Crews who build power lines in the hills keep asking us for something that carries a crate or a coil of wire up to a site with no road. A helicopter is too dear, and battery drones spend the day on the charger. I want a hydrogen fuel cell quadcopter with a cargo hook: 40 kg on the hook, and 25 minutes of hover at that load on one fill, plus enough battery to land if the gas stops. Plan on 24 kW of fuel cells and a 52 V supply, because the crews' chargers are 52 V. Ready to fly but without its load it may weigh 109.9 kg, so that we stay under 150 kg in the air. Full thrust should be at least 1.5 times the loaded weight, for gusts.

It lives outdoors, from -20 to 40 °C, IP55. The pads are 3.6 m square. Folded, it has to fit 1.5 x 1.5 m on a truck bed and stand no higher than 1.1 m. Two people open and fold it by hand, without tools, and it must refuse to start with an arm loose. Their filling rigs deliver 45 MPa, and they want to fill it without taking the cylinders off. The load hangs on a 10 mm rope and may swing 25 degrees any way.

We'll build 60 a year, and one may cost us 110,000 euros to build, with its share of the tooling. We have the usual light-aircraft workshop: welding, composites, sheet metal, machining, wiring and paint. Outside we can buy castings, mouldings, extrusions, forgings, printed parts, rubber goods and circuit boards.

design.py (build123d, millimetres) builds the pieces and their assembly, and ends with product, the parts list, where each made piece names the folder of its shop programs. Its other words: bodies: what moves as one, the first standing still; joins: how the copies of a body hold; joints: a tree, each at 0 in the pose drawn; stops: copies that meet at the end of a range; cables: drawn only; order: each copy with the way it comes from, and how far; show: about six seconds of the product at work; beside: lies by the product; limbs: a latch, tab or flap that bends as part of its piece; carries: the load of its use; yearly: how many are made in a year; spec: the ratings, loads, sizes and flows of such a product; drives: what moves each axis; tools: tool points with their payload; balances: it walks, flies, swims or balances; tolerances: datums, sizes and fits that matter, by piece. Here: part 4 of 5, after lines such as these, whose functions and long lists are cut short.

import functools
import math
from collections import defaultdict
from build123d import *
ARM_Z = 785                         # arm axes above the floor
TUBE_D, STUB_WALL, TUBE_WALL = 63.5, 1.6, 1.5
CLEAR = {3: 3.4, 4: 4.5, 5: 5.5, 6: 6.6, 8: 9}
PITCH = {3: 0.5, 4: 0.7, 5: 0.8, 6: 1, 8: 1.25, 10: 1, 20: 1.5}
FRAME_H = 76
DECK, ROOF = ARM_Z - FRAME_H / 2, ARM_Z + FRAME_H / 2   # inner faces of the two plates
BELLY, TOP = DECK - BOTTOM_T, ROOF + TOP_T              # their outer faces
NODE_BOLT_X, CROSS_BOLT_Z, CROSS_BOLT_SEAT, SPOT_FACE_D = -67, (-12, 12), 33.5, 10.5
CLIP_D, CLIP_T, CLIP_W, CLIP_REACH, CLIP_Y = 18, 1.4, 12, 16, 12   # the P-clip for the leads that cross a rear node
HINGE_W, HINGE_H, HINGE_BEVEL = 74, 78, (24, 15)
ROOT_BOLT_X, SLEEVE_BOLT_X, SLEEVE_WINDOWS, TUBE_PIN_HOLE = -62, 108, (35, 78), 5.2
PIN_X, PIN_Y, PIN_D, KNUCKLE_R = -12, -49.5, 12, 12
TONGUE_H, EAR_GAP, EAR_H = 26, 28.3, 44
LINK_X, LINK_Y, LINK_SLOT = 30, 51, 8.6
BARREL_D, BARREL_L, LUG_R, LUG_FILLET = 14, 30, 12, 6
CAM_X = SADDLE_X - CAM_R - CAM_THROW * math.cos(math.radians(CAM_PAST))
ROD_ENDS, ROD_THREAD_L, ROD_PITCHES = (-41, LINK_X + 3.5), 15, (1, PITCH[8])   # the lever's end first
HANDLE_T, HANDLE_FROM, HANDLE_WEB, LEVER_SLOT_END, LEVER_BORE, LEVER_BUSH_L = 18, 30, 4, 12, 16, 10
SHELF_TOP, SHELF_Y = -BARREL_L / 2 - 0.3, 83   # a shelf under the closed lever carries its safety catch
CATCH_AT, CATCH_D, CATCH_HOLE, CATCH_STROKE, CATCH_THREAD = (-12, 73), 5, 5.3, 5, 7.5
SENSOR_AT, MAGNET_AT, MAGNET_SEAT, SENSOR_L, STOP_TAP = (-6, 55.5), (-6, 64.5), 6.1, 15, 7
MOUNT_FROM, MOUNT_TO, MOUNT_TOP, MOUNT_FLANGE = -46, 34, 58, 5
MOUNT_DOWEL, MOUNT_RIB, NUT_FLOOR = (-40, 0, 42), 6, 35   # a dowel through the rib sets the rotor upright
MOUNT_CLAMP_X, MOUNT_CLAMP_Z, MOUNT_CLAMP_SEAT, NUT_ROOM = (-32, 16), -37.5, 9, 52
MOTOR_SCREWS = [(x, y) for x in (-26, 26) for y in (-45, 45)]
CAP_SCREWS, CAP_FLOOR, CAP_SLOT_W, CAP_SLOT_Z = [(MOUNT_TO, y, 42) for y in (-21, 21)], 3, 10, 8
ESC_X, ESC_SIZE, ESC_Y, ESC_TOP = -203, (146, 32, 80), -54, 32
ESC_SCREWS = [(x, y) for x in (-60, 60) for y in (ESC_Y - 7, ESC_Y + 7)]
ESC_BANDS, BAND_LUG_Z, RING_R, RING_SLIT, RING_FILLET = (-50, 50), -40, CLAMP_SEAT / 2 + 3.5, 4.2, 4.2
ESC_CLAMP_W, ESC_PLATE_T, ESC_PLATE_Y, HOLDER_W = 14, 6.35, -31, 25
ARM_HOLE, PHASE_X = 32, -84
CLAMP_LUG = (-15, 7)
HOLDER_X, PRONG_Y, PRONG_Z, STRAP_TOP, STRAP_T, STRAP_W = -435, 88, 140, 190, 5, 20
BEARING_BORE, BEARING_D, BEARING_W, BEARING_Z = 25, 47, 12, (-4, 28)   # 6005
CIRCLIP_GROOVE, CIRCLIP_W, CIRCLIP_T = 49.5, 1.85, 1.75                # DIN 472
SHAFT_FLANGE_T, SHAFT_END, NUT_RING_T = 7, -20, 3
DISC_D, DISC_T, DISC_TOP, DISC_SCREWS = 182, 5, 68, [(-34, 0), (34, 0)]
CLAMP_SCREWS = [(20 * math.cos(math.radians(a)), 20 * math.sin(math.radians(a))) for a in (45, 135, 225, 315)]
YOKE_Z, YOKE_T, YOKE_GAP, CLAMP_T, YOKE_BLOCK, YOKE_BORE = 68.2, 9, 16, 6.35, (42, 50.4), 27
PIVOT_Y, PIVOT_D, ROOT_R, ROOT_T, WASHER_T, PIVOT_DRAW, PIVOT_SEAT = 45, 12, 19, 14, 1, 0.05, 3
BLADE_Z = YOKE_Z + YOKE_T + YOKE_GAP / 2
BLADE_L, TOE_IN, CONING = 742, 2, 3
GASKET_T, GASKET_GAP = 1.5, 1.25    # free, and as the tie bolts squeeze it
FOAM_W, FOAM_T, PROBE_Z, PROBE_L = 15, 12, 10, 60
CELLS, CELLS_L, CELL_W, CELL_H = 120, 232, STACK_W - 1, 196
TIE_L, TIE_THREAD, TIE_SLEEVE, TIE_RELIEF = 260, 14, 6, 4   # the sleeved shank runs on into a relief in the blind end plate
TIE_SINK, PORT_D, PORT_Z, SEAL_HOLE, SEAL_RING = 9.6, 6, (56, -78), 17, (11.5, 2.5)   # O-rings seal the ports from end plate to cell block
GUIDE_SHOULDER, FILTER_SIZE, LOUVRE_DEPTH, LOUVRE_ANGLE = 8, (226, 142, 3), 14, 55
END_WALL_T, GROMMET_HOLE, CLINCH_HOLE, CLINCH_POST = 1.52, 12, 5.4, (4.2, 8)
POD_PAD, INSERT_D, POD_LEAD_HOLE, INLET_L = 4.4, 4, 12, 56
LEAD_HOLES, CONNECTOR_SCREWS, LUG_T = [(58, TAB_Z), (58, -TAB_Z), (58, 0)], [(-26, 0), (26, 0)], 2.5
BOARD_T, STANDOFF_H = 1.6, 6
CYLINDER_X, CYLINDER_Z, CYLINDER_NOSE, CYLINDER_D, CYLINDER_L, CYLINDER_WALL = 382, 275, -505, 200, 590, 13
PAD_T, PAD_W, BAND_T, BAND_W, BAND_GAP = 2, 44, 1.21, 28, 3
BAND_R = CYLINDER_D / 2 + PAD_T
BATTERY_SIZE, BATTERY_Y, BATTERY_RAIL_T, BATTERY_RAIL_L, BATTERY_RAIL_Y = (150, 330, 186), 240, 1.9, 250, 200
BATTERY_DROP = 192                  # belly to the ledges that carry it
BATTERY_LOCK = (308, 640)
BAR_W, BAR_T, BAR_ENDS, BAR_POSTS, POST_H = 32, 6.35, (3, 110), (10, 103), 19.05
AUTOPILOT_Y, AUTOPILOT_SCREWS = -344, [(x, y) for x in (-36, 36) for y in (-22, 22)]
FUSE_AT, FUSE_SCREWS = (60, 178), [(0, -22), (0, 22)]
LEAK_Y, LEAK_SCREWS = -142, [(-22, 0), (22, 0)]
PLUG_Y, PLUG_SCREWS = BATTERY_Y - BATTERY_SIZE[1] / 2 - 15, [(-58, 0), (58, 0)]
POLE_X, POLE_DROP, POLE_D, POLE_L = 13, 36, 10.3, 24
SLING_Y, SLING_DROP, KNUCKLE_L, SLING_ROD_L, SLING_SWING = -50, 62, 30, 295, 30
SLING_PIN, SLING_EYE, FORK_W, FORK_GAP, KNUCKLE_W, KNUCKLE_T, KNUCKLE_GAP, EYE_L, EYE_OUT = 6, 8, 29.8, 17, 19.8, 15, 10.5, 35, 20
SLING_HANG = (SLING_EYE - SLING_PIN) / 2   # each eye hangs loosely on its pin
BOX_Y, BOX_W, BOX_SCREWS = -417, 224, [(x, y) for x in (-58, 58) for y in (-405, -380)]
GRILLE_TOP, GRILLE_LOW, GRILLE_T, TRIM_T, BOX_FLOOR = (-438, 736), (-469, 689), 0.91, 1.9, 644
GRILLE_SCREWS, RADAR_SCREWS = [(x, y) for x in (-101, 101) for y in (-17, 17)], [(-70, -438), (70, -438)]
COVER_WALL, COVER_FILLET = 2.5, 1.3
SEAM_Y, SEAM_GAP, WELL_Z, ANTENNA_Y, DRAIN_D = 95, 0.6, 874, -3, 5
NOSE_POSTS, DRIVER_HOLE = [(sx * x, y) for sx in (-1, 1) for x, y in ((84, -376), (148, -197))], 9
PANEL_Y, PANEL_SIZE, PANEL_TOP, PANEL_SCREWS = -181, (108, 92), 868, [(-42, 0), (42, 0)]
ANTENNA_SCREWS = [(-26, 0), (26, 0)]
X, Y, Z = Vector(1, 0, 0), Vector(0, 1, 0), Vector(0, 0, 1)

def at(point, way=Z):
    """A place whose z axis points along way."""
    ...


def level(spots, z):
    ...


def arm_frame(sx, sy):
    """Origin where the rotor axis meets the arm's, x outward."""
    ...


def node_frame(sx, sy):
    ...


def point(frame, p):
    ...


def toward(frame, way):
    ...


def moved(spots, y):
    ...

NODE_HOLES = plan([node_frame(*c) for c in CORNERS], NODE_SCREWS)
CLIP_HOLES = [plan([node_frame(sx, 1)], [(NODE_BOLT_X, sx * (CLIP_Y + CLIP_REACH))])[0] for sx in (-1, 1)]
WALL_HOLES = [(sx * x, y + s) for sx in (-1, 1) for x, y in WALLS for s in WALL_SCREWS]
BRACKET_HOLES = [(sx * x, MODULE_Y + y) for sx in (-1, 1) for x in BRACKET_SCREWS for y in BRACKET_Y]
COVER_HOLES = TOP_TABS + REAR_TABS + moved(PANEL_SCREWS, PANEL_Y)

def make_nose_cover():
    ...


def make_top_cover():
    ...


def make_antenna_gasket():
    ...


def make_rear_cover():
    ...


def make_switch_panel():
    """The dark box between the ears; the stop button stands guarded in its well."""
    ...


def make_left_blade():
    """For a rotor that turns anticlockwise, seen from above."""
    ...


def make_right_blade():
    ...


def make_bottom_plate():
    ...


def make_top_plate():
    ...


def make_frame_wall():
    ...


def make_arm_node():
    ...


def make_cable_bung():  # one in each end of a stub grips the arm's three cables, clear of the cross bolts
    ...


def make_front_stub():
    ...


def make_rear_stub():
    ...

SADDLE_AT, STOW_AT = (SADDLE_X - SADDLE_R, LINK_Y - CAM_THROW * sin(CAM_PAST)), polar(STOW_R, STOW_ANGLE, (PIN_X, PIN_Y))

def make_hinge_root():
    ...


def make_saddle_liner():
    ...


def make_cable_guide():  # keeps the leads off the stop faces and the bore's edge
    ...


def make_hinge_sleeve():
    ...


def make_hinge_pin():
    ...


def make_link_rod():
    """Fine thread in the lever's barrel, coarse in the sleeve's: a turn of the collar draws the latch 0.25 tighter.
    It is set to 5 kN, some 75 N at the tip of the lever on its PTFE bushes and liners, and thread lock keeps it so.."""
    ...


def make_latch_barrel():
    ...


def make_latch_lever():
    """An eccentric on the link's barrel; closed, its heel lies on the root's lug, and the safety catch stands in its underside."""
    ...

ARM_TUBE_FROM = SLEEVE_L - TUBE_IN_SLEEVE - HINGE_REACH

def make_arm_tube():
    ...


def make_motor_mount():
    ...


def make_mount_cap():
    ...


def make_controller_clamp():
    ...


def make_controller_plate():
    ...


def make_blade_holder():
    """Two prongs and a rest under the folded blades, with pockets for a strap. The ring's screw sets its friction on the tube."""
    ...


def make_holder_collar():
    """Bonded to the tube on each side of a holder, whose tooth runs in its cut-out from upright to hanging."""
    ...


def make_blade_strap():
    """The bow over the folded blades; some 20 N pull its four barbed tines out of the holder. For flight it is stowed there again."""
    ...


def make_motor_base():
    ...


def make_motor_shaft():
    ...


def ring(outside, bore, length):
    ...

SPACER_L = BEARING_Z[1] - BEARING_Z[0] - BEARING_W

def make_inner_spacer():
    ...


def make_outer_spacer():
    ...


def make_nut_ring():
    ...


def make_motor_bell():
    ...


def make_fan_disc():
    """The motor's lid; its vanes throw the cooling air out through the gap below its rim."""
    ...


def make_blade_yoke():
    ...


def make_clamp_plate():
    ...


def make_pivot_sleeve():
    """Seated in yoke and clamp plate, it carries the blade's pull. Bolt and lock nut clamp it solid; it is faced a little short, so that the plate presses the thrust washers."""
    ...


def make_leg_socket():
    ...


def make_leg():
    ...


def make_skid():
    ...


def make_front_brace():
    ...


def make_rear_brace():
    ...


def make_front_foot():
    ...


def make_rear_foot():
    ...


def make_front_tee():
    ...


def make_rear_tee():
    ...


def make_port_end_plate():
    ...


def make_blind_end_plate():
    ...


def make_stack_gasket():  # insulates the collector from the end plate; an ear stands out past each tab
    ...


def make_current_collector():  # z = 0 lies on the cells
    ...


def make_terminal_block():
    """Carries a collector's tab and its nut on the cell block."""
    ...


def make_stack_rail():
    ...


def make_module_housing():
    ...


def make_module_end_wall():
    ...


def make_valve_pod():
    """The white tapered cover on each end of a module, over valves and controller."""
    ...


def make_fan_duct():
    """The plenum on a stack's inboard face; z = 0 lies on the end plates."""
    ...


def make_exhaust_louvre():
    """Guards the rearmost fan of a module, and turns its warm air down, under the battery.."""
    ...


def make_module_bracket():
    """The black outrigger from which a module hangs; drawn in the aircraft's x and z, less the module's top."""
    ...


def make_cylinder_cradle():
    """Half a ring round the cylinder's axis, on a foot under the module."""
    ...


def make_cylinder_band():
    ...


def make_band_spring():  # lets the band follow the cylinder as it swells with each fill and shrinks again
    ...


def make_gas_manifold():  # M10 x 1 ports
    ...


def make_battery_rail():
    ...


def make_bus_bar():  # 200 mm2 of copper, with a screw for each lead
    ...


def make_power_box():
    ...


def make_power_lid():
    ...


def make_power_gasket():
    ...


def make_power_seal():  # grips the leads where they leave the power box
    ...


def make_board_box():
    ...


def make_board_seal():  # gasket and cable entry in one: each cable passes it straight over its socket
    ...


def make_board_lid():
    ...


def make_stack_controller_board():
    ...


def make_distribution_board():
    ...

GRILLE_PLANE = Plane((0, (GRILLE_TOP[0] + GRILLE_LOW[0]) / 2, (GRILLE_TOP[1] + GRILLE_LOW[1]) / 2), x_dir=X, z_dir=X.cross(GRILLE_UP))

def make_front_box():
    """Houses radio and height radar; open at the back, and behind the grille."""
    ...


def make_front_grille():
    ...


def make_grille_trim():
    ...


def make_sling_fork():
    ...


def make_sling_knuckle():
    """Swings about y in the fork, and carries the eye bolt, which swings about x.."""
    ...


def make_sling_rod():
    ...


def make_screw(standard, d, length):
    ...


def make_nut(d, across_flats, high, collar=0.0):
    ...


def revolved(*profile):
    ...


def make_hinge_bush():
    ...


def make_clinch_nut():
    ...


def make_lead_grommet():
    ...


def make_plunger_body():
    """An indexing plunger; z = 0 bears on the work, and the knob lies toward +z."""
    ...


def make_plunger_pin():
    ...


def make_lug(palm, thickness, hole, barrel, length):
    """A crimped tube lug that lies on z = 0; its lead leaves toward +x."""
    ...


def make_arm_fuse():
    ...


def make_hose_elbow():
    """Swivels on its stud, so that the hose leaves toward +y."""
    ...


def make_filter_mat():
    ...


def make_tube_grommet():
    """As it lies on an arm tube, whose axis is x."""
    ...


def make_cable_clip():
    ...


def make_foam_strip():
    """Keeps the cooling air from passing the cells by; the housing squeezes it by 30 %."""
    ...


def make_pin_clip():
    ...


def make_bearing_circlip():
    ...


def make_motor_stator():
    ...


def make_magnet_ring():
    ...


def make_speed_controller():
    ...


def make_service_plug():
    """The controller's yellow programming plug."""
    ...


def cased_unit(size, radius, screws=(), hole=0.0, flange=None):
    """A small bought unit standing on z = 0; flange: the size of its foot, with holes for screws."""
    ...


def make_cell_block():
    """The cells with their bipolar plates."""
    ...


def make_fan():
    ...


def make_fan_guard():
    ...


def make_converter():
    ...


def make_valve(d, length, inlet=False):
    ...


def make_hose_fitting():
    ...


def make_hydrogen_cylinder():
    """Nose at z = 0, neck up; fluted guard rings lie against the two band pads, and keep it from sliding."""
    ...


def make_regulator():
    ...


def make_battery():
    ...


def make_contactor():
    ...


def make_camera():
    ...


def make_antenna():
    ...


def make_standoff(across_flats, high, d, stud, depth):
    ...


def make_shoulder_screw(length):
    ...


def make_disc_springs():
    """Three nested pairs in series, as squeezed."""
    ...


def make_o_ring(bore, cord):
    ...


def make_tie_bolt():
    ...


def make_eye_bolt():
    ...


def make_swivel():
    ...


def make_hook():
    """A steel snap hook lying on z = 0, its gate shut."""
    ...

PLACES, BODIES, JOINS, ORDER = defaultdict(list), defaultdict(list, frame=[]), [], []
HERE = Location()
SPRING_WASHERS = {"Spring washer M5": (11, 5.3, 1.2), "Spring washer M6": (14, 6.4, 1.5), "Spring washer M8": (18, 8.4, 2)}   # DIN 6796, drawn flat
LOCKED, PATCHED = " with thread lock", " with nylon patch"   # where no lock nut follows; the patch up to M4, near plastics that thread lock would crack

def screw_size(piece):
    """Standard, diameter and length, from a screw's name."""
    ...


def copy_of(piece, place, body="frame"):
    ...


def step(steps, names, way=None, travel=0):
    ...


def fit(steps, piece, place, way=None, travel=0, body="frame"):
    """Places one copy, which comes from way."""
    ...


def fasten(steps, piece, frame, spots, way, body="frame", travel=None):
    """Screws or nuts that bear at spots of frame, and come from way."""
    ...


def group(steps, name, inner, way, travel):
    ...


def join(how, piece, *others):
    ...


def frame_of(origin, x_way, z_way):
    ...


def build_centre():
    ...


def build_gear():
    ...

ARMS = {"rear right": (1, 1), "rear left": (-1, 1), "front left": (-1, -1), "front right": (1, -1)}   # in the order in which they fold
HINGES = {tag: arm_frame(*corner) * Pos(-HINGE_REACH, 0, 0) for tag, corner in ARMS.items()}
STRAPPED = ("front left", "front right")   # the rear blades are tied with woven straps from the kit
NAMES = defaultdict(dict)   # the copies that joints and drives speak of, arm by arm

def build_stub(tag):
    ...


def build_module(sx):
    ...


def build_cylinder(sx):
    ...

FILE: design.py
def build_covers():
    steps = []
    fit(steps, "Top plate", Pos(0, 0, ROOF))
    fit(steps, "Leak sensor", frame_of((0, LEAK_Y, ROOF), X, -Z), -Z, 20)
    fasten(steps, "Button screw M3x6" + PATCHED, HERE, level(moved(LEAK_SCREWS, LEAK_Y), ROOF - 3), -Z)
    group(ORDER, "top plate", steps, Z, 30)
    fasten(ORDER, "Button screw M6x14" + LOCKED, HERE, level(NODE_HOLES, TOP), Z)
    fasten(ORDER, "Button screw M5x12" + LOCKED, HERE, level(WALL_HOLES, TOP), Z)
    for sx in (-1, 1):
        fit(ORDER, "Cable clip", node_frame(sx, 1) * frame_of((NODE_BOLT_X, sx * CLIP_Y, TOP - ARM_Z), Y * sx, Z), Z, 20)
    fasten(ORDER, "Button screw M5x12" + LOCKED, HERE, level(CLIP_HOLES, TOP + 2 * CLIP_T), Z)
    steps = []
    fit(steps, "Top cover", HERE)
    fit(steps, "Antenna gasket", Pos(0, ANTENNA_Y, WELL_Z), Z, 20)
    fit(steps, "RTK antenna", Pos(0, ANTENNA_Y, WELL_Z + GASKET_GAP), Z, 20)
    fasten(steps, "Button screw M4x10" + PATCHED, HERE, level(moved(ANTENNA_SCREWS, ANTENNA_Y), WELL_Z - COVER_WALL), -Z)
    group(ORDER, "top cover", steps, Z, 80)
    fit(ORDER, "Rear cover", HERE, Z, 80)
    steps, panel = [], Pos(0, PANEL_Y, TOP)
    fit(steps, "Switch panel", panel)
    fit(steps, "Stop button", Pos(0, PANEL_Y - 2, PANEL_TOP - 15), Z, 50)
    fasten(steps, "Button nut", HERE, [(0, PANEL_Y - 2, PANEL_TOP - 18)], -Z, travel=40)
    group(ORDER, "switch panel", steps, Z, 80)
    fit(ORDER, "Nose cover", HERE, Z, 150)
    fasten(ORDER, "Button screw M3x8" + PATCHED, HERE, level(COVER_HOLES, TOP + 4), Z, travel=70)
    fasten(ORDER, "Tapping screw 4.2x22", HERE, level(NOSE_POSTS, ROOF), -Z, travel=FRAME_H + 30)
    steps, face = [], Location(GRILLE_PLANE)
    fit(steps, "Front box", HERE)
    fit(steps, "Radio and radar", Pos(0, RADAR_SCREWS[0][1], BOX_FLOOR + 3), Y, 60)
    fasten(steps, "Button screw M4x10" + PATCHED, HERE, level(RADAR_SCREWS, BOX_FLOOR), -Z)
    fit(steps, "Front grille", face, GRILLE_PLANE.z_dir, 20)
    fit(steps, "Grille trim", face * Pos(0, 0, GRILLE_T), GRILLE_PLANE.z_dir, 20)
    fasten(steps, "Tapping screw 4.2x13", face, level(GRILLE_SCREWS, GRILLE_T + TRIM_T), Z)
    group(ORDER, "front box", steps, -Y, 120)
    fasten(ORDER, "Button screw M4x12" + PATCHED, HERE, level(BOX_SCREWS, GRILLE_TOP[1] - 1), -Z)


def blade_hand(tag):
    """1 where the rotor turns anticlockwise, seen from above."""
    return ARMS[tag][0] * ARMS[tag][1]


def rotor_frame(tag):
    return arm_frame(*ARMS[tag]) * Pos(0, 0, MOUNT_TOP)


def build_motor(outer, tag):
    steps, foot_frame, arm, rotor, names = [], rotor_frame(tag), f"{tag} arm", f"{tag} rotor", NAMES[tag]
    base = fit(steps, "Motor base", foot_frame, body=arm)
    names["stator"] = fit(steps, "Motor stator", foot_frame, Z, 50, arm)
    join("glue", base, names["stator"])
    inner_rings = []
    for z in BEARING_Z[::-1]:
        rings = [copy_of(f"Bearing {part} ring", foot_frame * Pos(0, 0, z), body) for part, body in (("outer", arm), ("inner", rotor))]
        step(steps, rings, -Z, 60)
        join("press", base, rings[0])
        inner_rings.append(rings[1])
        if z == BEARING_Z[1]:
            fit(steps, "Outer spacer", foot_frame * Pos(0, 0, z - SPACER_L), -Z, 50, arm)
            fit(steps, "Inner spacer", foot_frame * Pos(0, 0, z - SPACER_L), -Z, 50, rotor)
    fit(steps, "Bearing circlip", foot_frame * Pos(0, 0, BEARING_Z[0] - CIRCLIP_T), -Z, 15, arm)
    join("press", fit(steps, "Motor shaft", foot_frame, Z, 80, rotor), *inner_rings)
    fit(steps, "Nut ring", foot_frame * Pos(0, 0, BEARING_Z[0] - NUT_RING_T), -Z, 25, rotor)
    fasten(steps, "Shaft nut" + LOCKED, foot_frame, [(0, 0, BEARING_Z[0] - NUT_RING_T)], -Z, rotor, 20)
    cup = []
    bell = fit(cup, "Motor bell", foot_frame, body=rotor)
    names["magnets"] = fit(cup, "Magnet ring", foot_frame, -Z, 50, rotor)
    join("glue", bell, names["magnets"])
    group(steps, f"{tag} bell", cup, Z, 80)
    fit(steps, "Fan disc", foot_frame, Z, 30, rotor)
    fasten(steps, "Countersunk screw M4x16" + PATCHED, foot_frame, level(DISC_SCREWS, DISC_TOP), Z, rotor)
    hub, lid, pivots = [], YOKE_Z + YOKE_T + YOKE_GAP, [(0, s * PIVOT_Y) for s in (1, -1)]
    fit(hub, "Blade yoke", foot_frame * Pos(0, 0, YOKE_Z), body=rotor)
    fasten(hub, "Pivot sleeve", foot_frame, level(pivots, YOKE_Z + YOKE_T - PIVOT_SEAT), Z, rotor, 20)
    names["first", "washer"], names["second", "washer"] = fasten(hub, "Thrust washer", foot_frame, level(pivots, YOKE_Z + YOKE_T), Z, rotor, 30)
    for s, which in ((1, "first"), (-1, "second"))[::-blade_hand(tag)]:  # the blade whose leading edge lies over the other comes last
        place = foot_frame * Location((0, s * PIVOT_Y, BLADE_Z), (0, 0, 180 + s * TOE_IN))
        names[which] = fit(hub, "Left-hand blade" if blade_hand(tag) > 0 else "Right-hand blade", place, Z, 60, f"{tag} {which} blade")
    fasten(hub, "Thrust washer", foot_frame, level(pivots, BLADE_Z + ROOT_T / 2), Z, rotor, 15)
    fit(hub, "Clamp plate", foot_frame * Pos(0, 0, lid), Z, 20, rotor)
    fasten(hub, "Button screw M8x45", foot_frame, level(pivots, YOKE_Z), -Z, rotor)
    fasten(hub, "Washer M8", foot_frame, level(pivots, lid + CLAMP_T), Z, rotor, 20)
    fasten(hub, "Lock nut M8", foot_frame, level(pivots, lid + CLAMP_T + 1.6), Z, rotor, 20)
    group(steps, f"{tag} propeller", hub, Z, 20)
    fasten(steps, "Cap screw M6x55" + LOCKED, foot_frame, level(CLAMP_SCREWS, lid + CLAMP_T), Z, rotor)
    group(outer, f"{tag} motor", steps, Z, 60)

def build_arm(tag):
    steps, frame, hinge, arm, names = [], arm_frame(*ARMS[tag]), HINGES[tag], f"{tag} arm", NAMES[tag]
    out, left = toward(frame, X), toward(frame, Y)
    pipe = fit(steps, "Arm tube", frame * Pos(ARM_TUBE_FROM, 0, 0), body=arm)
    names["sleeve"] = fit(steps, "Hinge sleeve", hinge, -out, 100, arm)
    join("glue", names["sleeve"], pipe, fit(steps, "Cable guide", hinge * at((0.5, 0, 0), X), -out, 60, arm))
    for way in (Y, -Y):
        fasten(steps, "Button screw M5x10" + LOCKED, hinge, [(SLEEVE_BOLT_X, way.Y * HINGE_W / 2, z) for z in CROSS_BOLT_Z], way, arm)
    fit(steps, "Link barrel", hinge * Pos(LINK_X, LINK_Y, 0), Z, 40, f"{tag} link")
    names["rod"] = fit(steps, "Link rod", hinge * frame_of((0, LINK_Y, 0), Z, X), -out, 30, f"{tag} link")
    collars = [frame * Location((HOLDER_X + s * (HOLDER_W / 2 + 0.3), 0, 0), (0, 90 - 90 * s, 0)) for s in (-1, 1)]
    names["collar"] = fit(steps, "Holder collar", collars[0], out, 500, arm)
    names["holder"], names["tube"] = fit(steps, "Blade holder", frame * Pos(HOLDER_X, 0, 0), out, 490, f"{tag} holder"), pipe
    join("glue", pipe, names["collar"], fit(steps, "Holder collar", collars[1], out, 470, arm))
    fasten(steps, "Tapping screw 4.2x22", frame, [(HOLDER_X, CLAMP_LUG[1], BAND_LUG_Z)], Y, f"{tag} holder")
    clamps = [fit(steps, "Controller clamp", frame * Pos(ESC_X + x, 0, 0), out, 300, arm) for x in ESC_BANDS]
    fasten(steps, "Tapping screw 4.2x22", frame, [(ESC_X + x, CLAMP_LUG[1], BAND_LUG_Z) for x in ESC_BANDS], Y, arm)
    mount = fit(steps, "Motor mount", frame, out, 80, arm)
    join("clamp", pipe, *clamps, mount)
    join("press", mount, fit(steps, "Dowel", frame * Pos(*MOUNT_DOWEL[:2], TUBE_D / 2 - TUBE_WALL - 1), Z, 20, arm))
    fasten(steps, "Cap screw M5x20" + LOCKED, frame, [(x, -MOUNT_CLAMP_SEAT, MOUNT_CLAMP_Z) for x in MOUNT_CLAMP_X], -Y, arm, 50)
    for x in (ESC_X, PHASE_X):
        fit(steps, "Tube grommet", frame * Pos(x, 0, 0), -left, 15, arm)
    fit(steps, "Controller plate", frame * Pos(ESC_X, 0, ESC_TOP), Z, 20, arm)
    fasten(steps, "Tapping screw 4.2x19", frame, [(ESC_X + x, ESC_PLATE_Y, ESC_TOP + ESC_PLATE_T) for x in ESC_BANDS], Z, arm)
    step(steps, [copy_of(piece, frame * Pos(ESC_X, ESC_Y, ESC_TOP), arm) for piece in ("Speed controller", "Service plug")], -left, 60)
    fasten(steps, "Button screw M4x12" + PATCHED, frame, [(ESC_X + x, y, ESC_TOP + ESC_PLATE_T) for x, y in ESC_SCREWS], Z, arm)
    build_motor(steps, tag)
    fasten(steps, "Cap screw M6x16" + LOCKED, frame, level(MOTOR_SCREWS, MOUNT_TOP - MOUNT_FLANGE), -Z, arm)
    fit(steps, "Mount cap", frame, -Z, 120, arm)
    fasten(steps, "Button screw M4x10" + PATCHED, frame, [(x + CAP_FLOOR, y, z) for x, y, z in CAP_SCREWS], X, arm, 35)
    group(ORDER, f"{tag} outer arm", steps, out, 60)
    fit(ORDER, "Hinge pin", hinge * Pos(PIN_X, PIN_Y, EAR_H / 2), Z, 60, arm)
    fit(ORDER, "Pin clip", hinge * Location((PIN_X, PIN_Y, -EAR_H / 2 - 1.55), (0, 0, 90)), -left, 25, arm)
    cam = []
    names["lever"] = fit(cam, "Latch lever", hinge * Pos(CAM_X, LINK_Y, 0), body=f"{tag} lever")
    for way in (Z, -Z):
        join("press", names["lever"], *fasten(cam, "Lever bush", hinge, [(CAM_X, LINK_Y, way.Z * (BARREL_L / 2 - LEVER_BUSH_L))], way, f"{tag} lever", 12))
    join("glue", names["lever"], fit(cam, "Latch magnet", hinge * Pos(*MAGNET_AT, -BARREL_L / 2), -Z, 10, f"{tag} lever"))
    fit(cam, "Lever barrel", hinge * Pos(CAM_X, LINK_Y, 0), Z, 40, f"{tag} link")
    # lever and barrel are screwed onto the rod while the link stands swung out
    ORDER.extend([{"group": f"{tag} cam", "steps": cam}, {"put": [f"@{tag} cam"], "path": [list(out * -22), list(left * 60)]}])
    for kind, seat, way, body in (("catch", CATCH_AT, -Z, "frame"), ("stow pin", STOW_AT, Z * -ARMS[tag][0], arm)):
        place = hinge * at((*seat, way.Z * EAR_H / 2), way)
        names[kind] = [copy_of("Plunger pin", place, f"{tag} {kind}"), copy_of("Plunger body", place, body)]
        step(ORDER, names[kind], way, 15)
    if tag in STRAPPED:
        names["strap"] = fit(ORDER, "Blade strap", frame * Pos(HOLDER_X, 0, 0), Z, 100, f"{tag} strap")


SLING_PINS = [Vector(0, SLING_Y, BELLY - SLING_DROP - drop) for drop in (0, SLING_HANG + KNUCKLE_L)]
SWIVEL_TOP = SLING_PINS[1] - Z * (SLING_HANG + EYE_OUT + SLING_ROD_L)
SWIVEL = Pos(SWIVEL_TOP) * Rot(0, 0, -90)   # the load cell's lead leaves toward the nose


def build_sling():
    upper, lower = SLING_PINS
    steps = []
    fit(steps, "Sling knuckle", Pos(upper - Z * SLING_HANG), body="sling knuckle")
    fit(steps, "Eye bolt", Pos(lower - Z * SLING_HANG), -Z, 30, "sling")
    fasten(steps, "Knuckle pin", HERE, [lower - X * (KNUCKLE_W / 2 + 0.1)], X, "sling knuckle", 40)
    fasten(steps, "Lock nut M5", HERE, [lower - X * (KNUCKLE_W / 2 + 0.1)], -X, "sling knuckle", 15)
    fit(steps, "Sling rod", Pos(lower - Z * (SLING_HANG + EYE_OUT)), -Z, 25, "sling")
    fit(steps, "Load swivel", SWIVEL, -Z, 25, "sling")  # its stud and the eye bolt go in with thread lock
    group(ORDER, "sling", steps, -Z, 40)
    fasten(ORDER, "Fork pin", HERE, [upper + Y * (FORK_W / 2 + 0.1)], -Y, travel=50)
    fasten(ORDER, "Lock nut M5", HERE, [upper + Y * (FORK_W / 2 + 0.1)], Y, travel=15)
    fit(ORDER, "Load hook", Pos(*HOOK_AT, 0), Z, 20)


HOOK_AT = (35, -412)
build_centre()
build_gear()
for arm_tag in ARMS:
    build_stub(arm_tag)
fasten(ORDER, "Cap screw M6x16" + LOCKED, HERE, level(NODE_HOLES, BELLY), -Z)
for hand in (-1, 1):
    build_module(hand)
fasten(ORDER, "Cap screw M6x16" + LOCKED, HERE, level(BRACKET_HOLES, DECK), Z)
build_covers()
for arm_tag in ARMS:
    build_arm(arm_tag)
for hand in (-1, 1):
    build_cylinder(hand)
build_sling()
fit(ORDER, "Battery", Pos(0, BATTERY_Y, BELLY - BATTERY_DROP), Y, 300)
for hand in (-1, 1):
    fasten(ORDER, "Battery lock screw", HERE, [(hand * (BATTERY_SIZE[0] / 2 + 0.2 + BATTERY_RAIL_T), *BATTERY_LOCK)], X * hand, travel=18)


def copies(piece, shape):
    return [place * shape for place in PLACES[piece]]


def screw_copies(piece):
    return copies(piece, make_screw(*screw_size(piece)))


if __name__ == "__main__":
    assembly = Compound(children=[
        *copies("Bottom plate", make_bottom_plate()),  # Bottom plate
        *copies("Top plate", make_top_plate()),  # Top plate
        *copies("Hinge root", make_hinge_root()),  # Hinge root
        *copies("Hinge sleeve", make_hinge_sleeve()),  # Hinge sleeve
        *copies("Latch lever", make_latch_lever()),  # Latch lever
        *copies("Blade yoke", make_blade_yoke()),  # Blade yoke
        *copies("Clamp plate", make_clamp_plate()),  # Clamp plate
        *copies("Sling fork", make_sling_fork()),  # Sling fork
        *copies("Sling knuckle", make_sling_knuckle()),  # Sling knuckle
        *copies("Frame wall", make_frame_wall()),  # Frame wall
        *copies("Arm node", make_arm_node()),  # Arm node
        *copies("Front stub", make_front_stub()),  # Front stub
        *copies("Rear stub", make_rear_stub()),  # Rear stub
        *copies("Arm tube", make_arm_tube()),  # Arm tube
        *copies("Motor mount", make_motor_mount()),  # Motor mount
        *copies("Motor base", make_motor_base()),  # Motor base
        *copies("Motor bell", make_motor_bell()),  # Motor bell
        *copies("Leg socket", make_leg_socket()),  # Leg socket
        *copies("Leg", make_leg()),  # Leg
        *copies("Skid", make_skid()),  # Skid
        *copies("Front brace", make_front_brace()),  # Front brace
        *copies("Rear brace", make_rear_brace()),  # Rear brace
        *copies("Module bracket", make_module_bracket()),  # Module bracket
        *copies("Cylinder cradle", make_cylinder_cradle()),  # Cylinder cradle
        *copies("Gas manifold", make_gas_manifold()),  # Gas manifold
        *copies("Sling rod", make_sling_rod()),  # Sling rod
        *copies("Port end plate", make_port_end_plate()),  # Port end plate
        *copies("Blind end plate", make_blind_end_plate()),  # Blind end plate
        *copies("Stack rail", make_stack_rail()),  # Stack rail
        *copies("Module housing", make_module_housing()),  # Module housing
        *copies("Module end wall", make_module_end_wall()),  # Module end wall
        *copies("Battery rail", make_battery_rail()),  # Battery rail
        *copies("Front grille", make_front_grille()),  # Front grille
        *copies("Grille trim", make_grille_trim()),  # Grille trim
        *copies("Nose cover", make_nose_cover()),  # Nose cover
        *copies("Valve pod", make_valve_pod()),  # Valve pod
        *copies("Mount cap", make_mount_cap()),  # Mount cap
        *copies("Fan duct", make_fan_duct()),  # Fan duct
        *copies("Controller clamp", make_controller_clamp()),  # Controller clamp
        *copies("Controller plate", make_controller_plate()),  # Controller plate
        *copies("Blade holder", make_blade_holder()),  # Blade holder
        *copies("Rear cover", make_rear_cover()),  # Rear cover
        *copies("Top cover", make_top_cover()),  # Top cover
        *copies("Switch panel", make_switch_panel()),  # Switch panel
        *copies("Blade strap", make_blade_strap()),  # Blade strap
        *copies("Fan disc", make_fan_disc()),  # Fan disc
        *copies("Front foot", make_front_foot()),  # Front foot
        *copies("Rear foot", make_rear_foot()),  # Rear foot
        *copies("Front tee", make_front_tee()),  # Front tee
        *copies("Rear tee", make_rear_tee()),  # Rear tee
        *copies("Front box", make_front_box()),  # Front box
        *copies("Hinge pin", make_hinge_pin()),  # Hinge pin
        *copies("Link rod", make_link_rod()),  # Link rod
        *copies("Link barrel", make_latch_barrel()),  # Link barrel
        *copies("Lever barrel", make_latch_barrel()),  # Lever barrel
        *copies("Motor shaft", make_motor_shaft()),  # Motor shaft
        *copies("Inner spacer", make_inner_spacer()),  # Inner spacer
        *copies("Outer spacer", make_outer_spacer()),  # Outer spacer
        *copies("Nut ring", make_nut_ring()),  # Nut ring
        *copies("Pivot sleeve", make_pivot_sleeve()),  # Pivot sleeve
        *copies("Cylinder band", make_cylinder_band()),  # Cylinder band
        *copies("Band spring", make_band_spring()),  # Band spring
        *copies("Bus bar", make_bus_bar()),  # Bus bar
        *copies("Current collector", make_current_collector()),  # Current collector
        *copies("Stack gasket", make_stack_gasket()),  # Stack gasket
        *copies("Cable bung", make_cable_bung()),  # Cable bung
        *copies("Stack controller board", make_stack_controller_board()),  # Stack controller board
        *copies("Distribution board", make_distribution_board()),  # Distribution board
        *copies("Saddle liner", make_saddle_liner()),  # Saddle liner
        *copies("Cable guide", make_cable_guide()),  # Cable guide
        *copies("Holder collar", make_holder_collar()),  # Holder collar
        *copies("Terminal block", make_terminal_block()),  # Terminal block
        *copies("Exhaust louvre", make_exhaust_louvre()),  # Exhaust louvre
        *copies("Power box", make_power_box()),  # Power box
        *copies("Power lid", make_power_lid()),  # Power lid
        *copies("Power gasket", make_power_gasket()),  # Power gasket
        *copies("Power seal", make_power_seal()),  # Power seal
        *copies("Board box", make_board_box()),  # Board box
        *copies("Board lid", make_board_lid()),  # Board lid
        *copies("Board seal", make_board_seal()),  # Board seal
        *copies("Antenna gasket", make_antenna_gasket()),  # Antenna gasket
        *copies("Left-hand blade", make_left_blade()),  # Left-hand blade
        *copies("Right-hand blade", make_right_blade()),  # Right-hand blade
        *copies("Motor stator", make_motor_stator()),  # Motor stator
        *copies("Magnet ring", make_magnet_ring()),  # Magnet ring
        *copies("Bearing outer ring", ring(BEARING_D, 32.6, BEARING_W)),  # Bearing outer ring
        *copies("Bearing inner ring", ring(32, BEARING_BORE, BEARING_W)),  # Bearing inner ring
        *copies("Bearing circlip", make_bearing_circlip()),  # Bearing circlip
        *copies("Shaft nut with thread lock", make_nut(20, 30, 10)),  # Shaft nut with thread lock
        *copies("Thrust washer", ring(30, PIVOT_D + 0.2, WASHER_T)),  # Thrust washer
        *copies("Speed controller", make_speed_controller()),  # Speed controller
        *copies("Service plug", make_service_plug()),  # Service plug
        *copies("Hinge bush", make_hinge_bush()),  # Hinge bush
        *copies("Pin clip", make_pin_clip()),  # Pin clip
        *copies("Latch magnet", revolved((0, 0), (3, 0), (3, 3), (0, 3))),  # Latch magnet
        *copies("Latch sensor", revolved((0, 0), (3, 0), (3, SENSOR_L), (0, SENSOR_L))),  # Latch sensor
        *copies("Clinch nut", make_clinch_nut()),  # Clinch nut
        *copies("Clinch standoff", ring(CLINCH_POST[0], 3, CLINCH_POST[1])),  # Clinch standoff
        *copies("Brass insert", revolved((1.5, 0), (INSERT_D / 2, 0), (INSERT_D / 2, -4), (1.5, -4))),  # Brass insert
        *copies("Tube grommet", make_tube_grommet()),  # Tube grommet
        *copies("Foam strip", make_foam_strip()),  # Foam strip
        *copies("Cable clip", make_cable_clip()),  # Cable clip
        *copies("Fan guard", make_fan_guard()),  # Fan guard
        *copies("Lead grommet", make_lead_grommet()),  # Lead grommet
        *copies("Lock nut M5", make_nut(5, 8, 4.7, 1.5)),  # Lock nut M5
        *copies("Tie bolt", make_tie_bolt()),  # Tie bolt
        *copies("Cell block", make_cell_block()),  # Cell block
        *copies("Stack fan", make_fan()),  # Stack fan
        *copies("Stack converter", make_converter()),  # Stack converter
        *copies("Inlet valve", make_valve(23, INLET_L, inlet=True)),  # Inlet valve
        *copies("Purge valve", make_valve(18, 34)),  # Purge valve
        *copies("Hose fitting", make_hose_fitting()),  # Hose fitting
        *copies("Module connector", cased_unit((40, 18, 24), 4, CONNECTOR_SCREWS, CLEAR[3], (62, 14, 2))),  # Module connector
        *copies("Hydrogen cylinder", make_hydrogen_cylinder()),  # Hydrogen cylinder
        *copies("Cylinder regulator", make_regulator()),  # Cylinder regulator
        *copies("Band pad", ring(2 * BAND_R, CYLINDER_D, PAD_W)),  # Band pad
        *copies("Battery", make_battery()),  # Battery
        *copies("Battery lock screw", revolved((0, -12), (3, -12), (3, 0), (12, 0, 1), (12, 5, 1), (0, 5))),  # Battery lock screw
        *copies("Battery socket", cased_unit((132, 30, 60), 4, PLUG_SCREWS, 5)),  # Battery socket
        *copies("Battery contact", revolved((0, 0), (POLE_D / 2, 0), (POLE_D / 2, POLE_L, 2), (0, POLE_L))),  # Battery contact
        *copies("Lead fuse", cased_unit((14, 34, 22), 3, FUSE_SCREWS, CLEAR[3], (14, 52, 3))),  # Lead fuse
        *copies("Main contactor", make_contactor()),  # Main contactor
        *copies("Bus insulator", make_standoff(17, POST_H, 5, 4.5, 11)),  # Bus insulator
        *copies("Fuse insulator", make_standoff(17, POST_H + BAR_T, 5, 4.5, 11)),  # Fuse insulator
        *copies("Board standoff", make_standoff(5.5, STANDOFF_H, 3, 4, 4.5)),  # Board standoff
        *copies("Flight controller", cased_unit((58, 70, 36), 5, AUTOPILOT_SCREWS, CLEAR[4], (84, 56, 3))),  # Flight controller
        *copies("Camera", make_camera()),  # Camera
        *copies("RTK antenna", make_antenna()),  # RTK antenna
        *copies("Radio and radar", cased_unit((184, 38, 50), 4, [(x, 0) for x, _ in RADAR_SCREWS], 4)),  # Radio and radar
        *copies("Stop button", revolved((0, -30), (7, -30), (7, -14), (8, -14), (8, 0), (10, 0), (10, 3), (7, 3), (7, 6), (12, 6), (12, 11, 3), (0, 12))),  # Stop button
        *copies("Button nut", make_nut(16, 19, 3)),  # Button nut
        *copies("Fork pin", make_shoulder_screw(FORK_W + 0.2)),  # Fork pin
        *copies("Knuckle pin", make_shoulder_screw(KNUCKLE_W + 0.2)),  # Knuckle pin
        *copies("Eye bolt", make_eye_bolt()),  # Eye bolt
        *copies("Load swivel", make_swivel()),  # Load swivel
        *copies("Load hook", make_hook()),  # Load hook
        *copies("Plunger body", make_plunger_body()),  # Plunger body
        *copies("Plunger pin", make_plunger_pin()),  # Plunger pin
        *copies("Lever bush", ring(LEVER_BORE, BARREL_D, LEVER_BUSH_L)),  # Lever bush
        *copies("Dowel", revolved((0, 0), (2.4, 0), (3, 0.6), (3, 11.4), (2.4, 12), (0, 12))),  # Dowel
        *copies("Washer M8", ring(16, 8.4, 1.6)),  # Washer M8
        *copies("Lock nut M8", make_nut(8, 13, 6.8, 2.4)),  # Lock nut M8
        *copies("Port O-ring", make_o_ring(*SEAL_RING)),  # Port O-ring
        *copies("Disc springs", make_disc_springs()),  # Disc springs
        *copies("Stack thermistor", revolved((0, -PROBE_L), (0.75, -PROBE_L), (0.75, 0), (2, 0), (2, 6), (0, 6))),  # Stack thermistor
        *copies("Slide screw", make_shoulder_screw(GUIDE_SHOULDER)),  # Slide screw
        *copies("Slide washer", ring(12, 6.2, 0.8)),  # Slide washer
        *copies("Filter mat", make_filter_mat()),  # Filter mat
        *copies("Hose elbow", make_hose_elbow()),  # Hose elbow
        *copies("Leak sensor", cased_unit((32, 22, 14), 3, LEAK_SCREWS, CLEAR[3], (52, 14, 3))),  # Leak sensor
        *copies("Arm fuse", make_arm_fuse()),  # Arm fuse
        *copies("Lug 16", make_lug(12, LUG_T, 6.4, 8.5, 15)),  # Lug 16
        *copies("Lug 25", make_lug(13, LUG_T, 6.4, 9, 16)),  # Lug 25
        *copies("Lug 70", make_lug(22, 4, 8.4, 16.5, 22)),  # Lug 70
        *copies("Spring washer M5", ring(*SPRING_WASHERS["Spring washer M5"])),  # Spring washer M5
        *copies("Spring washer M6", ring(*SPRING_WASHERS["Spring washer M6"])),  # Spring washer M6
        *copies("Spring washer M8", ring(*SPRING_WASHERS["Spring washer M8"])),  # Spring washer M8
        *screw_copies("Button screw M3x5 with nylon patch"),  # Button screw M3x5 with nylon patch
        *screw_copies("Button screw M3x6 with nylon patch"),  # Button screw M3x6 with nylon patch
        *screw_copies("Button screw M3x8 with nylon patch"),  # Button screw M3x8 with nylon patch
        *screw_copies("Button screw M4x10 with nylon patch"),  # Button screw M4x10 with nylon patch
        *screw_copies("Button screw M4x12 with nylon patch"),  # Button screw M4x12 with nylon patch
        *screw_copies("Button screw M4x8 with nylon patch"),  # Button screw M4x8 with nylon patch
        *screw_copies("Button screw M5x10"),  # Button screw M5x10
        *screw_copies("Button screw M5x10 with thread lock"),  # Button screw M5x10 with thread lock
        *screw_copies("Button screw M5x12 with thread lock"),  # Button screw M5x12 with thread lock
        *screw_copies("Button screw M5x16 with thread lock"),  # Button screw M5x16 with thread lock
        *screw_copies("Button screw M5x25 with thread lock"),  # Button screw M5x25 with thread lock
        *screw_copies("Button screw M5x30 with thread lock"),  # Button screw M5x30 with thread lock
        *screw_copies("Button screw M5x50"),  # Button screw M5x50
        *screw_copies("Button screw M5x55"),  # Button screw M5x55
        *screw_copies("Button screw M5x8 with thread lock"),  # Button screw M5x8 with thread lock
        *screw_copies("Button screw M6x10 with thread lock"),  # Button screw M6x10 with thread lock
        *screw_copies("Button screw M6x14 with thread lock"),  # Button screw M6x14 with thread lock
        *screw_copies("Button screw M6x6 with thread lock"),  # Button screw M6x6 with thread lock
        *screw_copies("Button screw M8x12 with thread lock"),  # Button screw M8x12 with thread lock
        *screw_copies("Button screw M8x45"),  # Button screw M8x45
        *screw_copies("Cap screw M4x6 with nylon patch"),  # Cap screw M4x6 with nylon patch
        *screw_copies("Cap screw M5x20 with thread lock"),  # Cap screw M5x20 with thread lock
        *screw_copies("Cap screw M5x70 with thread lock"),  # Cap screw M5x70 with thread lock
        *screw_copies("Cap screw M6x14 with thread lock"),  # Cap screw M6x14 with thread lock
        *screw_copies("Cap screw M6x16 with thread lock"),  # Cap screw M6x16 with thread lock
        *screw_copies("Cap screw M6x18 with thread lock"),  # Cap screw M6x18 with thread lock
        *screw_copies("Cap screw M6x55 with thread lock"),  # Cap screw M6x55 with thread lock
        *screw_copies("Cap screw M6x75 with thread lock"),  # Cap screw M6x75 with thread lock
        *screw_copies("Countersunk screw M4x16 with nylon patch"),  # Countersunk screw M4x16 with nylon patch
        *screw_copies("Tapping screw 4.2x13"),  # Tapping screw 4.2x13
        *screw_copies("Tapping screw 4.2x19"),  # Tapping screw 4.2x19
        *screw_copies("Tapping screw 4.2x22"),  # Tapping screw 4.2x22
        *screw_copies("Tapping screw 4.2x50"),  # Tapping screw 4.2x50
    ])


# ================================================================ the product
AL, HARD_AL, SHEET_AL, NYLON = "aluminium 6061-T6", "aluminium 7075-T6", "aluminium 5052-H32", "PA12"
BLACK, BLACK_PLASTIC, WHITE = "#1c1c1e anodised", "black plastic", "#f1f1e8 paint"
MADE = {
    (HARD_AL, BLACK): ["Bottom plate", "Top plate", "Hinge root", "Hinge sleeve", "Latch lever", "Blade yoke", "Clamp plate", "Sling fork", "Sling knuckle"],
    (AL, BLACK): ["Frame wall", "Arm node", "Front stub", "Rear stub", "Arm tube", "Motor mount", "Motor base", "Motor bell", "Leg socket", "Leg", "Skid", "Front brace", "Rear brace",
                  "Module bracket", "Cylinder cradle", "Gas manifold", "Sling rod"],
    (AL, "aluminium"): ["Port end plate", "Blind end plate", "Stack rail"],
    (SHEET_AL, WHITE): ["Module housing", "Module end wall"], (SHEET_AL, BLACK): ["Battery rail"], (SHEET_AL, "#5c5e60 paint"): ["Front grille"], (SHEET_AL, "aluminium"): ["Grille trim"],
    ("ASA", WHITE): ["Nose cover"], ("PC-ABS V0", WHITE): ["Valve pod"], ("ASA", BLACK_PLASTIC): ["Mount cap"], ("PC-ABS V0", BLACK_PLASTIC): ["Fan duct"],
    ("acetal (POM)", BLACK_PLASTIC): ["Controller clamp", "Controller plate"],
    (NYLON, WHITE): ["Rear cover"], (NYLON, "#8b8f8c paint"): ["Top cover"],
    (NYLON, BLACK_PLASTIC): ["Switch panel", "Blade strap", "Fan disc", "Front foot", "Rear foot", "Front tee", "Rear tee", "Front box", "Blade holder", "Holder collar", "Cable guide",
                             "Terminal block", "Exhaust louvre", "Power box", "Board box"],
    ("PC V0", BLACK_PLASTIC): ["Power lid", "Board lid"],
    ("stainless steel 420", "stainless steel"): ["Hinge pin", "Link rod", "Link barrel", "Lever barrel"],
    ("stainless steel 303", "stainless steel"): ["Motor shaft", "Inner spacer", "Outer spacer", "Nut ring", "Pivot sleeve"],
    ("stainless steel 304", "black paint"): ["Cylinder band"], ("stainless steel 304", "#2e302e paint"): ["Saddle liner"],
    ("copper", "tin"): ["Bus bar"], ("copper", "gold"): ["Current collector"], ("silicone", "#b0482c rubber"): ["Stack gasket"],
    ("rubber EPDM", "black rubber"): ["Cable bung", "Antenna gasket", "Power seal"], ("foam", "black rubber"): ["Board seal", "Power gasket"],
    ("FR4", "green"): ["Stack controller board", "Distribution board"],
    ("stainless steel 304", "stainless steel"): ["Band spring"]}


def thread(male, d, start, end, pitch=None):
    return {"male": male, "d": d, "pitch": pitch or PITCH[d], "from": list(start), "to": list(end)}


def tapped_feet(spots, d, depth):
    return [thread(False, d, (x, y, 0), (x, y, depth)) for x, y in spots]


def unit(name, material, finish, grams, *threads):
    return {"bought": name, "material": material, "finish": finish, "grams": grams, **({"threads": list(threads)} if threads else {})}


MOTOR = "frameless brushless outrunner motor 156 x 36, 42 rpm/V, 52 V, 33 N m lasting, 60 N m peak, sensorless"
ESC = "speed controller, field-oriented, 60 V, 150 A lasting, 260 A peak, PWM input, telemetry, IP67"
SOCKET = "blind-mate battery socket, two poles, keyed, 600 A lasting, 900 A for 30 s, its contacts float 2 mm each way"
PLUNGER = "indexing plunger M10 x 1, pin 5, stroke 5, spring 7 to 17 N, with rest position"
LUG = "tube lug for {} mm2, M{}, crimped, with heat shrink sleeve"
CARBON, STAINLESS = "#47484b plastic", "stainless steel"
GAS_STUD = thread(True, 10, (0, 0, 0), (0, 0, -8))
BOUGHT = {
    "Left-hand blade": unit("folding propeller blade 62 x 33 inch, anticlockwise", "carbon fibre composite", CARBON, 390),
    "Right-hand blade": unit("folding propeller blade 62 x 33 inch, clockwise", "carbon fibre composite", CARBON, 390),
    "Motor stator": unit(MOTOR, "electrical steel and copper", "copper", 1850),
    "Magnet ring": unit(MOTOR, "steel and neodymium magnets", "nickel", 680),
    "Bearing outer ring": {"bought": "BEARING 6005"}, "Bearing inner ring": {"bought": "BEARING 6005"},
    "Bearing circlip": unit("bore circlip DIN 472 47 x 1.75, groove 49.5 x 1.85", "spring steel", "blackened spring steel", 6.5) | {"flexible": True},
    "Shaft nut" + LOCKED: {"bought": "ISO4035 M20x1.5"},
    "Thrust washer": unit("composite thrust washer 12.2 x 30 x 1", "mild steel strip with sintered bronze and PTFE lining", "tin-plated steel", 4.2),
    "Washer M8": {"bought": "ISO7089 M8", "finish": STAINLESS}, "Lock nut M8": {"bought": "ISO7040 M8", "finish": STAINLESS}, "Dowel": {"bought": "ISO2338 6x12"},
    "Plunger body": unit(PLUNGER, "stainless steel", STAINLESS, 8, thread(True, 10, (0, 0, 0), (0, 0, 0.8 - CATCH_THREAD))), "Plunger pin": unit(PLUNGER, "stainless steel and PA6", BLACK_PLASTIC, 7),
    "Lever bush": unit("composite bush 14 x 16 x 10", "mild steel strip with sintered bronze and PTFE lining", "tin-plated steel", 3.4),
    "Speed controller": unit(ESC, "aluminium", "#2c2d30 paint", 620, *[thread(False, 4, (x, y - ESC_Y, 0), (x, y - ESC_Y, -9)) for x, y in ESC_SCREWS]),
    "Service plug": unit(ESC, "PA6", "#e2b51c plastic", 8),

    "Hinge bush": unit("flanged composite bush 12 x 14 x 9, flange 20", "mild steel strip with sintered bronze and PTFE lining", "tin-plated steel", 4),
    "Pin clip": {"bought": "DIN6799 10"}, "Latch magnet": {"bought": "MAGNET 6x3"},
    "Latch sensor": unit("Hall switch in a 6 x 15 barrel, omnipolar, 7 mT, 5 to 24 V, open collector, potted", "PA6", BLACK_PLASTIC, 1.5),
    "Clinch nut": {"bought": "CLINCH M4"}, "Clinch standoff": {"bought": "STANDOFF M3x8"}, "Brass insert": {"bought": "INSERT M3x4"},
    "Tube grommet": unit("rubber grommet for a 32 mm hole, 32 x 28, 1.5 mm panel", "rubber", "black rubber", 3) | {"flexible": True},
    "Foam strip": unit(f"self-adhesive closed-cell EPDM foam strip {FOAM_W} x {FOAM_T}", "foam", "black rubber", 5),
    "Cable clip": unit(f"nylon P-clip {CLIP_D} mm, 12 wide, M5, black", "PA6", BLACK_PLASTIC, 1.8),
    "Fan guard": unit("wire finger guard for a 120 mm fan", "steel wire", "black paint", 28),
    "Lead grommet": unit("rubber grommet for a 12 mm hole, 12 x 8, 1.5 mm panel", "rubber", "black rubber", 0.75) | {"flexible": True},
    "Lock nut M5": {"bought": "ISO7040 M5", "finish": STAINLESS},
    "Tie bolt": unit(f"insulated fuel cell stack bolt M5 x {TIE_L}, socket head, sleeved", "stainless steel", STAINLESS, 42, thread(True, 5, (0, 0, TIE_THREAD - TIE_L), (0, 0, -TIE_L))),
    "Cell block": unit(f"air-cooled PEM fuel cell block, {CELLS} cells {CELL_W} x {CELL_H}, 77 V, 78 A, 6 kW", "coated titanium foil and membranes", "#3a3a3c paint", 2900),
    "Stack fan": unit("axial fan 120 x 120 x 38, 48 V 140 W, 570 m3/h, PWM", "PBT-GF30", BLACK_PLASTIC, 430),
    "Stack converter": unit("step-down converter 6 kW, 65-130 V to 42-58.8 V, current set over CAN up to 115 A, blocks reverse current, with 150 A fuse and 12 V auxiliary output, finned", "aluminium", BLACK, 980),
    "Port O-ring": {"bought": "ORING {}x{}".format(*SEAL_RING), "material": "rubber FKM"},
    "Disc springs": unit("six disc springs DIN 2093 A 12.5, three nested pairs in series, 1.3 kN", "stainless spring steel", STAINLESS, 3.1),
    "Stack thermistor": unit("thermistor probe NTC 10 k, 1.5 x 60, insulated", "stainless steel and PTFE", BLACK_PLASTIC, 1),
    "Slide screw": unit("stainless shoulder bolt 6 x 8, M5" + LOCKED, "stainless steel", STAINLESS, 5.5, thread(True, 5, (0, 0, 0), (0, 0, -9.5))),
    "Slide washer": unit("ptfe washer 6.2 x 12 x 0.8", "PTFE", "white plastic", 0.15),
    "Filter mat": unit("water-repellent air filter mat G3, 3 thick, cut to 226 x 142", "foam", "#3a3a3c rubber", 5),
    "Inlet valve": unit("hydrogen solenoid valve 2/2, M10 x 1 with FKM O-ring, 12 V 4 W, closed at rest, with pressure sensor", "stainless steel", "#202020 paint", 85, GAS_STUD,
                        thread(False, 10, (0, 0, INLET_L), (0, 0, INLET_L - 8))),
    "Purge valve": unit("hydrogen solenoid valve 2/2, M10 x 1 with FKM O-ring, 12 V 2 W, closed at rest", "stainless steel", STAINLESS, 40, GAS_STUD),
    "Hose fitting": unit("hydrogen hose fitting M10 x 1 with FKM O-ring, 6 mm tube, 10 bar", "stainless steel", STAINLESS, 12, thread(True, 10, (0, 0, 0), (0, 0, -6))),
    "Hose elbow": unit("hydrogen swivel elbow M10 x 1 with FKM O-ring, 6 mm tube, 10 bar", "stainless steel", STAINLESS, 20, thread(True, 10, (0, 0, 0), (0, 0, -6))),
    "Module connector": unit("keyed panel connector, 14 ways, IP67", "PA6", BLACK_PLASTIC, 25),
    "Hydrogen cylinder": unit("type 4 hydrogen cylinder 12 L, 45 MPa, burst 135 MPa, neck M18 x 1.5", "carbon fibre composite", "#232425 paint", 7000,
                              thread(False, 18, (0, 0, CYLINDER_L + 20), (0, 0, CYLINDER_L - 5), 1.5)),
    "Cylinder regulator": unit("hydrogen cylinder valve and regulator 45 MPa to 0.06 MPa, with solenoid 12 V 2 W closed at rest, pressure transducer, check valve, gauge, fill port and relief",
                               "aluminium", "aluminium", 500, thread(True, 18, (0, 0, 0), (0, 0, -22), 1.5)),
    "Band pad": unit("rubber strip 44 x 2 for band clamps", "rubber EPDM", "black rubber", 65),
    "Battery": unit("lithium battery 14S 52 V 41 Ah 2100 Wh, with protection, thermistor and 600 A fuse", "PC-ABS", "#2a2b2d plastic", 14700,
                    *[thread(False, 6, (s * BATTERY_SIZE[0] / 2, y, z), (s * (BATTERY_SIZE[0] / 2 - 14), y, z)) for s in (-1, 1) for y, z in [(BATTERY_LOCK[0] - BATTERY_Y, BATTERY_LOCK[1] - BELLY + BATTERY_DROP)]]),
    "Battery lock screw": unit("knurled thumb screw DIN 653 M6 x 12" + PATCHED, "stainless steel", STAINLESS, 18, thread(True, 6, (0, 0, 0), (0, 0, -12))),
    "Battery socket": unit(SOCKET, "PA6-GF30", BLACK_PLASTIC, 260, *tapped_feet(PLUG_SCREWS, 5, 10)), "Battery contact": unit(SOCKET, "copper", "silver", 18),
    "Lead fuse": unit("sealed fuse holder with fuse 5 A, 80 V DC, and a through terminal for minus", "PA6-GF30", BLACK_PLASTIC, 20),
    "Arm fuse": unit("bolt-down fuse MIDI 200 A, 70 V DC, holes 30 apart", "copper and PA6", "#5a3a8a plastic", 5),
    "Lug 16": unit(LUG.format(16, 6), "copper", "tin", 6), "Lug 25": unit(LUG.format(25, 6), "copper", "tin", 8), "Lug 70": unit(LUG.format(70, 8), "copper", "tin", 30),
    **{name: unit(f"conical spring washer DIN 6796 {name[-2:]}", "spring steel", STAINLESS, grams) for name, grams in zip(SPRING_WASHERS, (0.7, 1.4, 3.1))},
    "Main contactor": unit("sealed DC contactor with precharge, 600 A lasting, 1000 A for 30 s, coil 12 V 2 W, with terminal boot", "PBT-GF30", BLACK_PLASTIC, 400),
    **{name: unit(f"standoff insulator M5 x {high:g}, male-female", "bakelite", "#b02a20 plastic", grams, thread(True, 5, (0, 0, 0), (0, 0, -4.5)), thread(False, 5, (0, 0, high), (0, 0, high - 11)))
       for name, high, grams in (("Bus insulator", POST_H, 15), ("Fuse insulator", POST_H + BAR_T, 18))},
    "Board standoff": unit("brass board spacer M3 x 6 with a stud of 4", "brass", "brass", 1.2, thread(True, 3, (0, 0, 0), (0, 0, -4)), thread(False, 3, (0, 0, STANDOFF_H), (0, 0, 1.5))),
    "Flight controller": unit("flight controller 12 V 6 W, three damped inertial sensors, barometer, compass, RTK receiver, four PWM outputs, UART, CAN, IP65", "aluminium", BLACK, 210),
    "Camera": unit("pilot camera 12 V 2 W", "aluminium", BLACK, 35),
    "RTK antenna": unit("RTK satellite antenna, 84 across", "ASA", "#4a4b4e plastic", 90, *tapped_feet(ANTENNA_SCREWS, 4, 7)),
    "Radio and radar": unit("radio data link with height radar, 20 to 60 V 12 W, UART, IP65", "PC-ABS", BLACK_PLASTIC, 405, *tapped_feet([(x, 0) for x, _ in RADAR_SCREWS], 4, 10)),
    "Leak sensor": unit("hydrogen leak sensor 0 to 4 %, 12 V 0.5 W, analogue output", "PC-ABS", BLACK_PLASTIC, 15),
    "Stop button": unit("latching stop button 16 mm, two contacts that open when pressed, 24 V 3 A, IP67", "stainless steel", "#303030 paint", 22, thread(True, 16, (0, 0, 0), (0, 0, -14), 1)),
    "Button nut": unit("nut M16 x 1 of the stop button", "brass", "nickel", 2.6, thread(False, 16, (0, 0, 0), (0, 0, 3), 1)),
    "Fork pin": unit("stainless shoulder bolt 6 x 30, M5", "stainless steel", STAINLESS, 10.5, thread(True, 5, (0, 0, 0), (0, 0, -9.5))),
    "Knuckle pin": unit("stainless shoulder bolt 6 x 20, M5", "stainless steel", STAINLESS, 8.5, thread(True, 5, (0, 0, 0), (0, 0, -9.5))),
    "Eye bolt": unit("eye bolt DIN 444 M8 x 35", "stainless steel", STAINLESS, 22, thread(True, 8, (0, 0, -12), (0, 0, -EYE_L))),
    "Load swivel": unit("swivel with load cell, 2 kN, 12 V, analogue output", "aluminium", "#232425 paint", 620, thread(True, 8, (0, 0, 0), (0, 0, 15))),
    "Load hook": unit("snap hook 170 mm with gate, 25 kN", "stainless steel", STAINLESS, 430)}

PIECES = {name: {"folder": name.lower().replace(" ", "_"), "material": material, "finish": finish} for (material, finish), names in MADE.items() for name in names} | BOUGHT
PIECES["Link rod"]["threads"] = [thread(True, 8, (0, 0, end), (0, 0, end + s * ROD_THREAD_L), pitch) for end, s, pitch in zip(ROD_ENDS, (1, -1), ROD_PITCHES)]
for name, pitch in zip(("Lever barrel", "Link barrel"), ROD_PITCHES):
    PIECES[name]["threads"] = [thread(False, 8, (-BARREL_D / 2, 0, 0), (BARREL_D / 2, 0, 0), pitch)]
PIECES["Hinge root"]["threads"] = [thread(False, 10, (*CATCH_AT, -EAR_H / 2), (*CATCH_AT, SHELF_TOP))]
PIECES["Hinge sleeve"]["threads"] = [thread(False, 10, (*STOW_AT, s * EAR_H / 2), (*STOW_AT, s * EAR_GAP / 2)) for s in (-1, 1)]
for name in PLACES.keys() - PIECES.keys():
    standard, d, length = screw_size(name)
    PIECES[name] = {"bought": f"{standard} {'M' * (standard != 'TAPPING')}{d:g}x{length:g}", "finish": "#2a2a2c zinc flake"}


def spot(frame, *p):
    return [round(v, 4) for v in point(frame, p)]


def hinge_joint(name, on, moves, place, axis, **more):
    return {"name": name, "type": "hinge", "on": on, "moves": moves, "at": place, "axis": axis, **more}


def plunger_joint(tag, kind, on):
    """Its spring keeps the pin in; it is pulled by its knob."""
    pin, body = NAMES[tag][kind]
    place = PLACES["Plunger body"][int(body.rpartition("-")[2]) - 1]
    return {"name": f"{tag} {kind}", "type": "slide", "on": on, "moves": f"{tag} {kind}", "at": spot(place, 0, 0, 0), "axis": [0, 0, round(toward(place, Z).Z)], "range": [0, CATCH_STROKE], "holds_by": [pin, body]}


JOINTS, LIMBS, STOPS, DRIVES, OPEN, CLOSED, FOLDED = [], [], [], [], {}, {}, {}
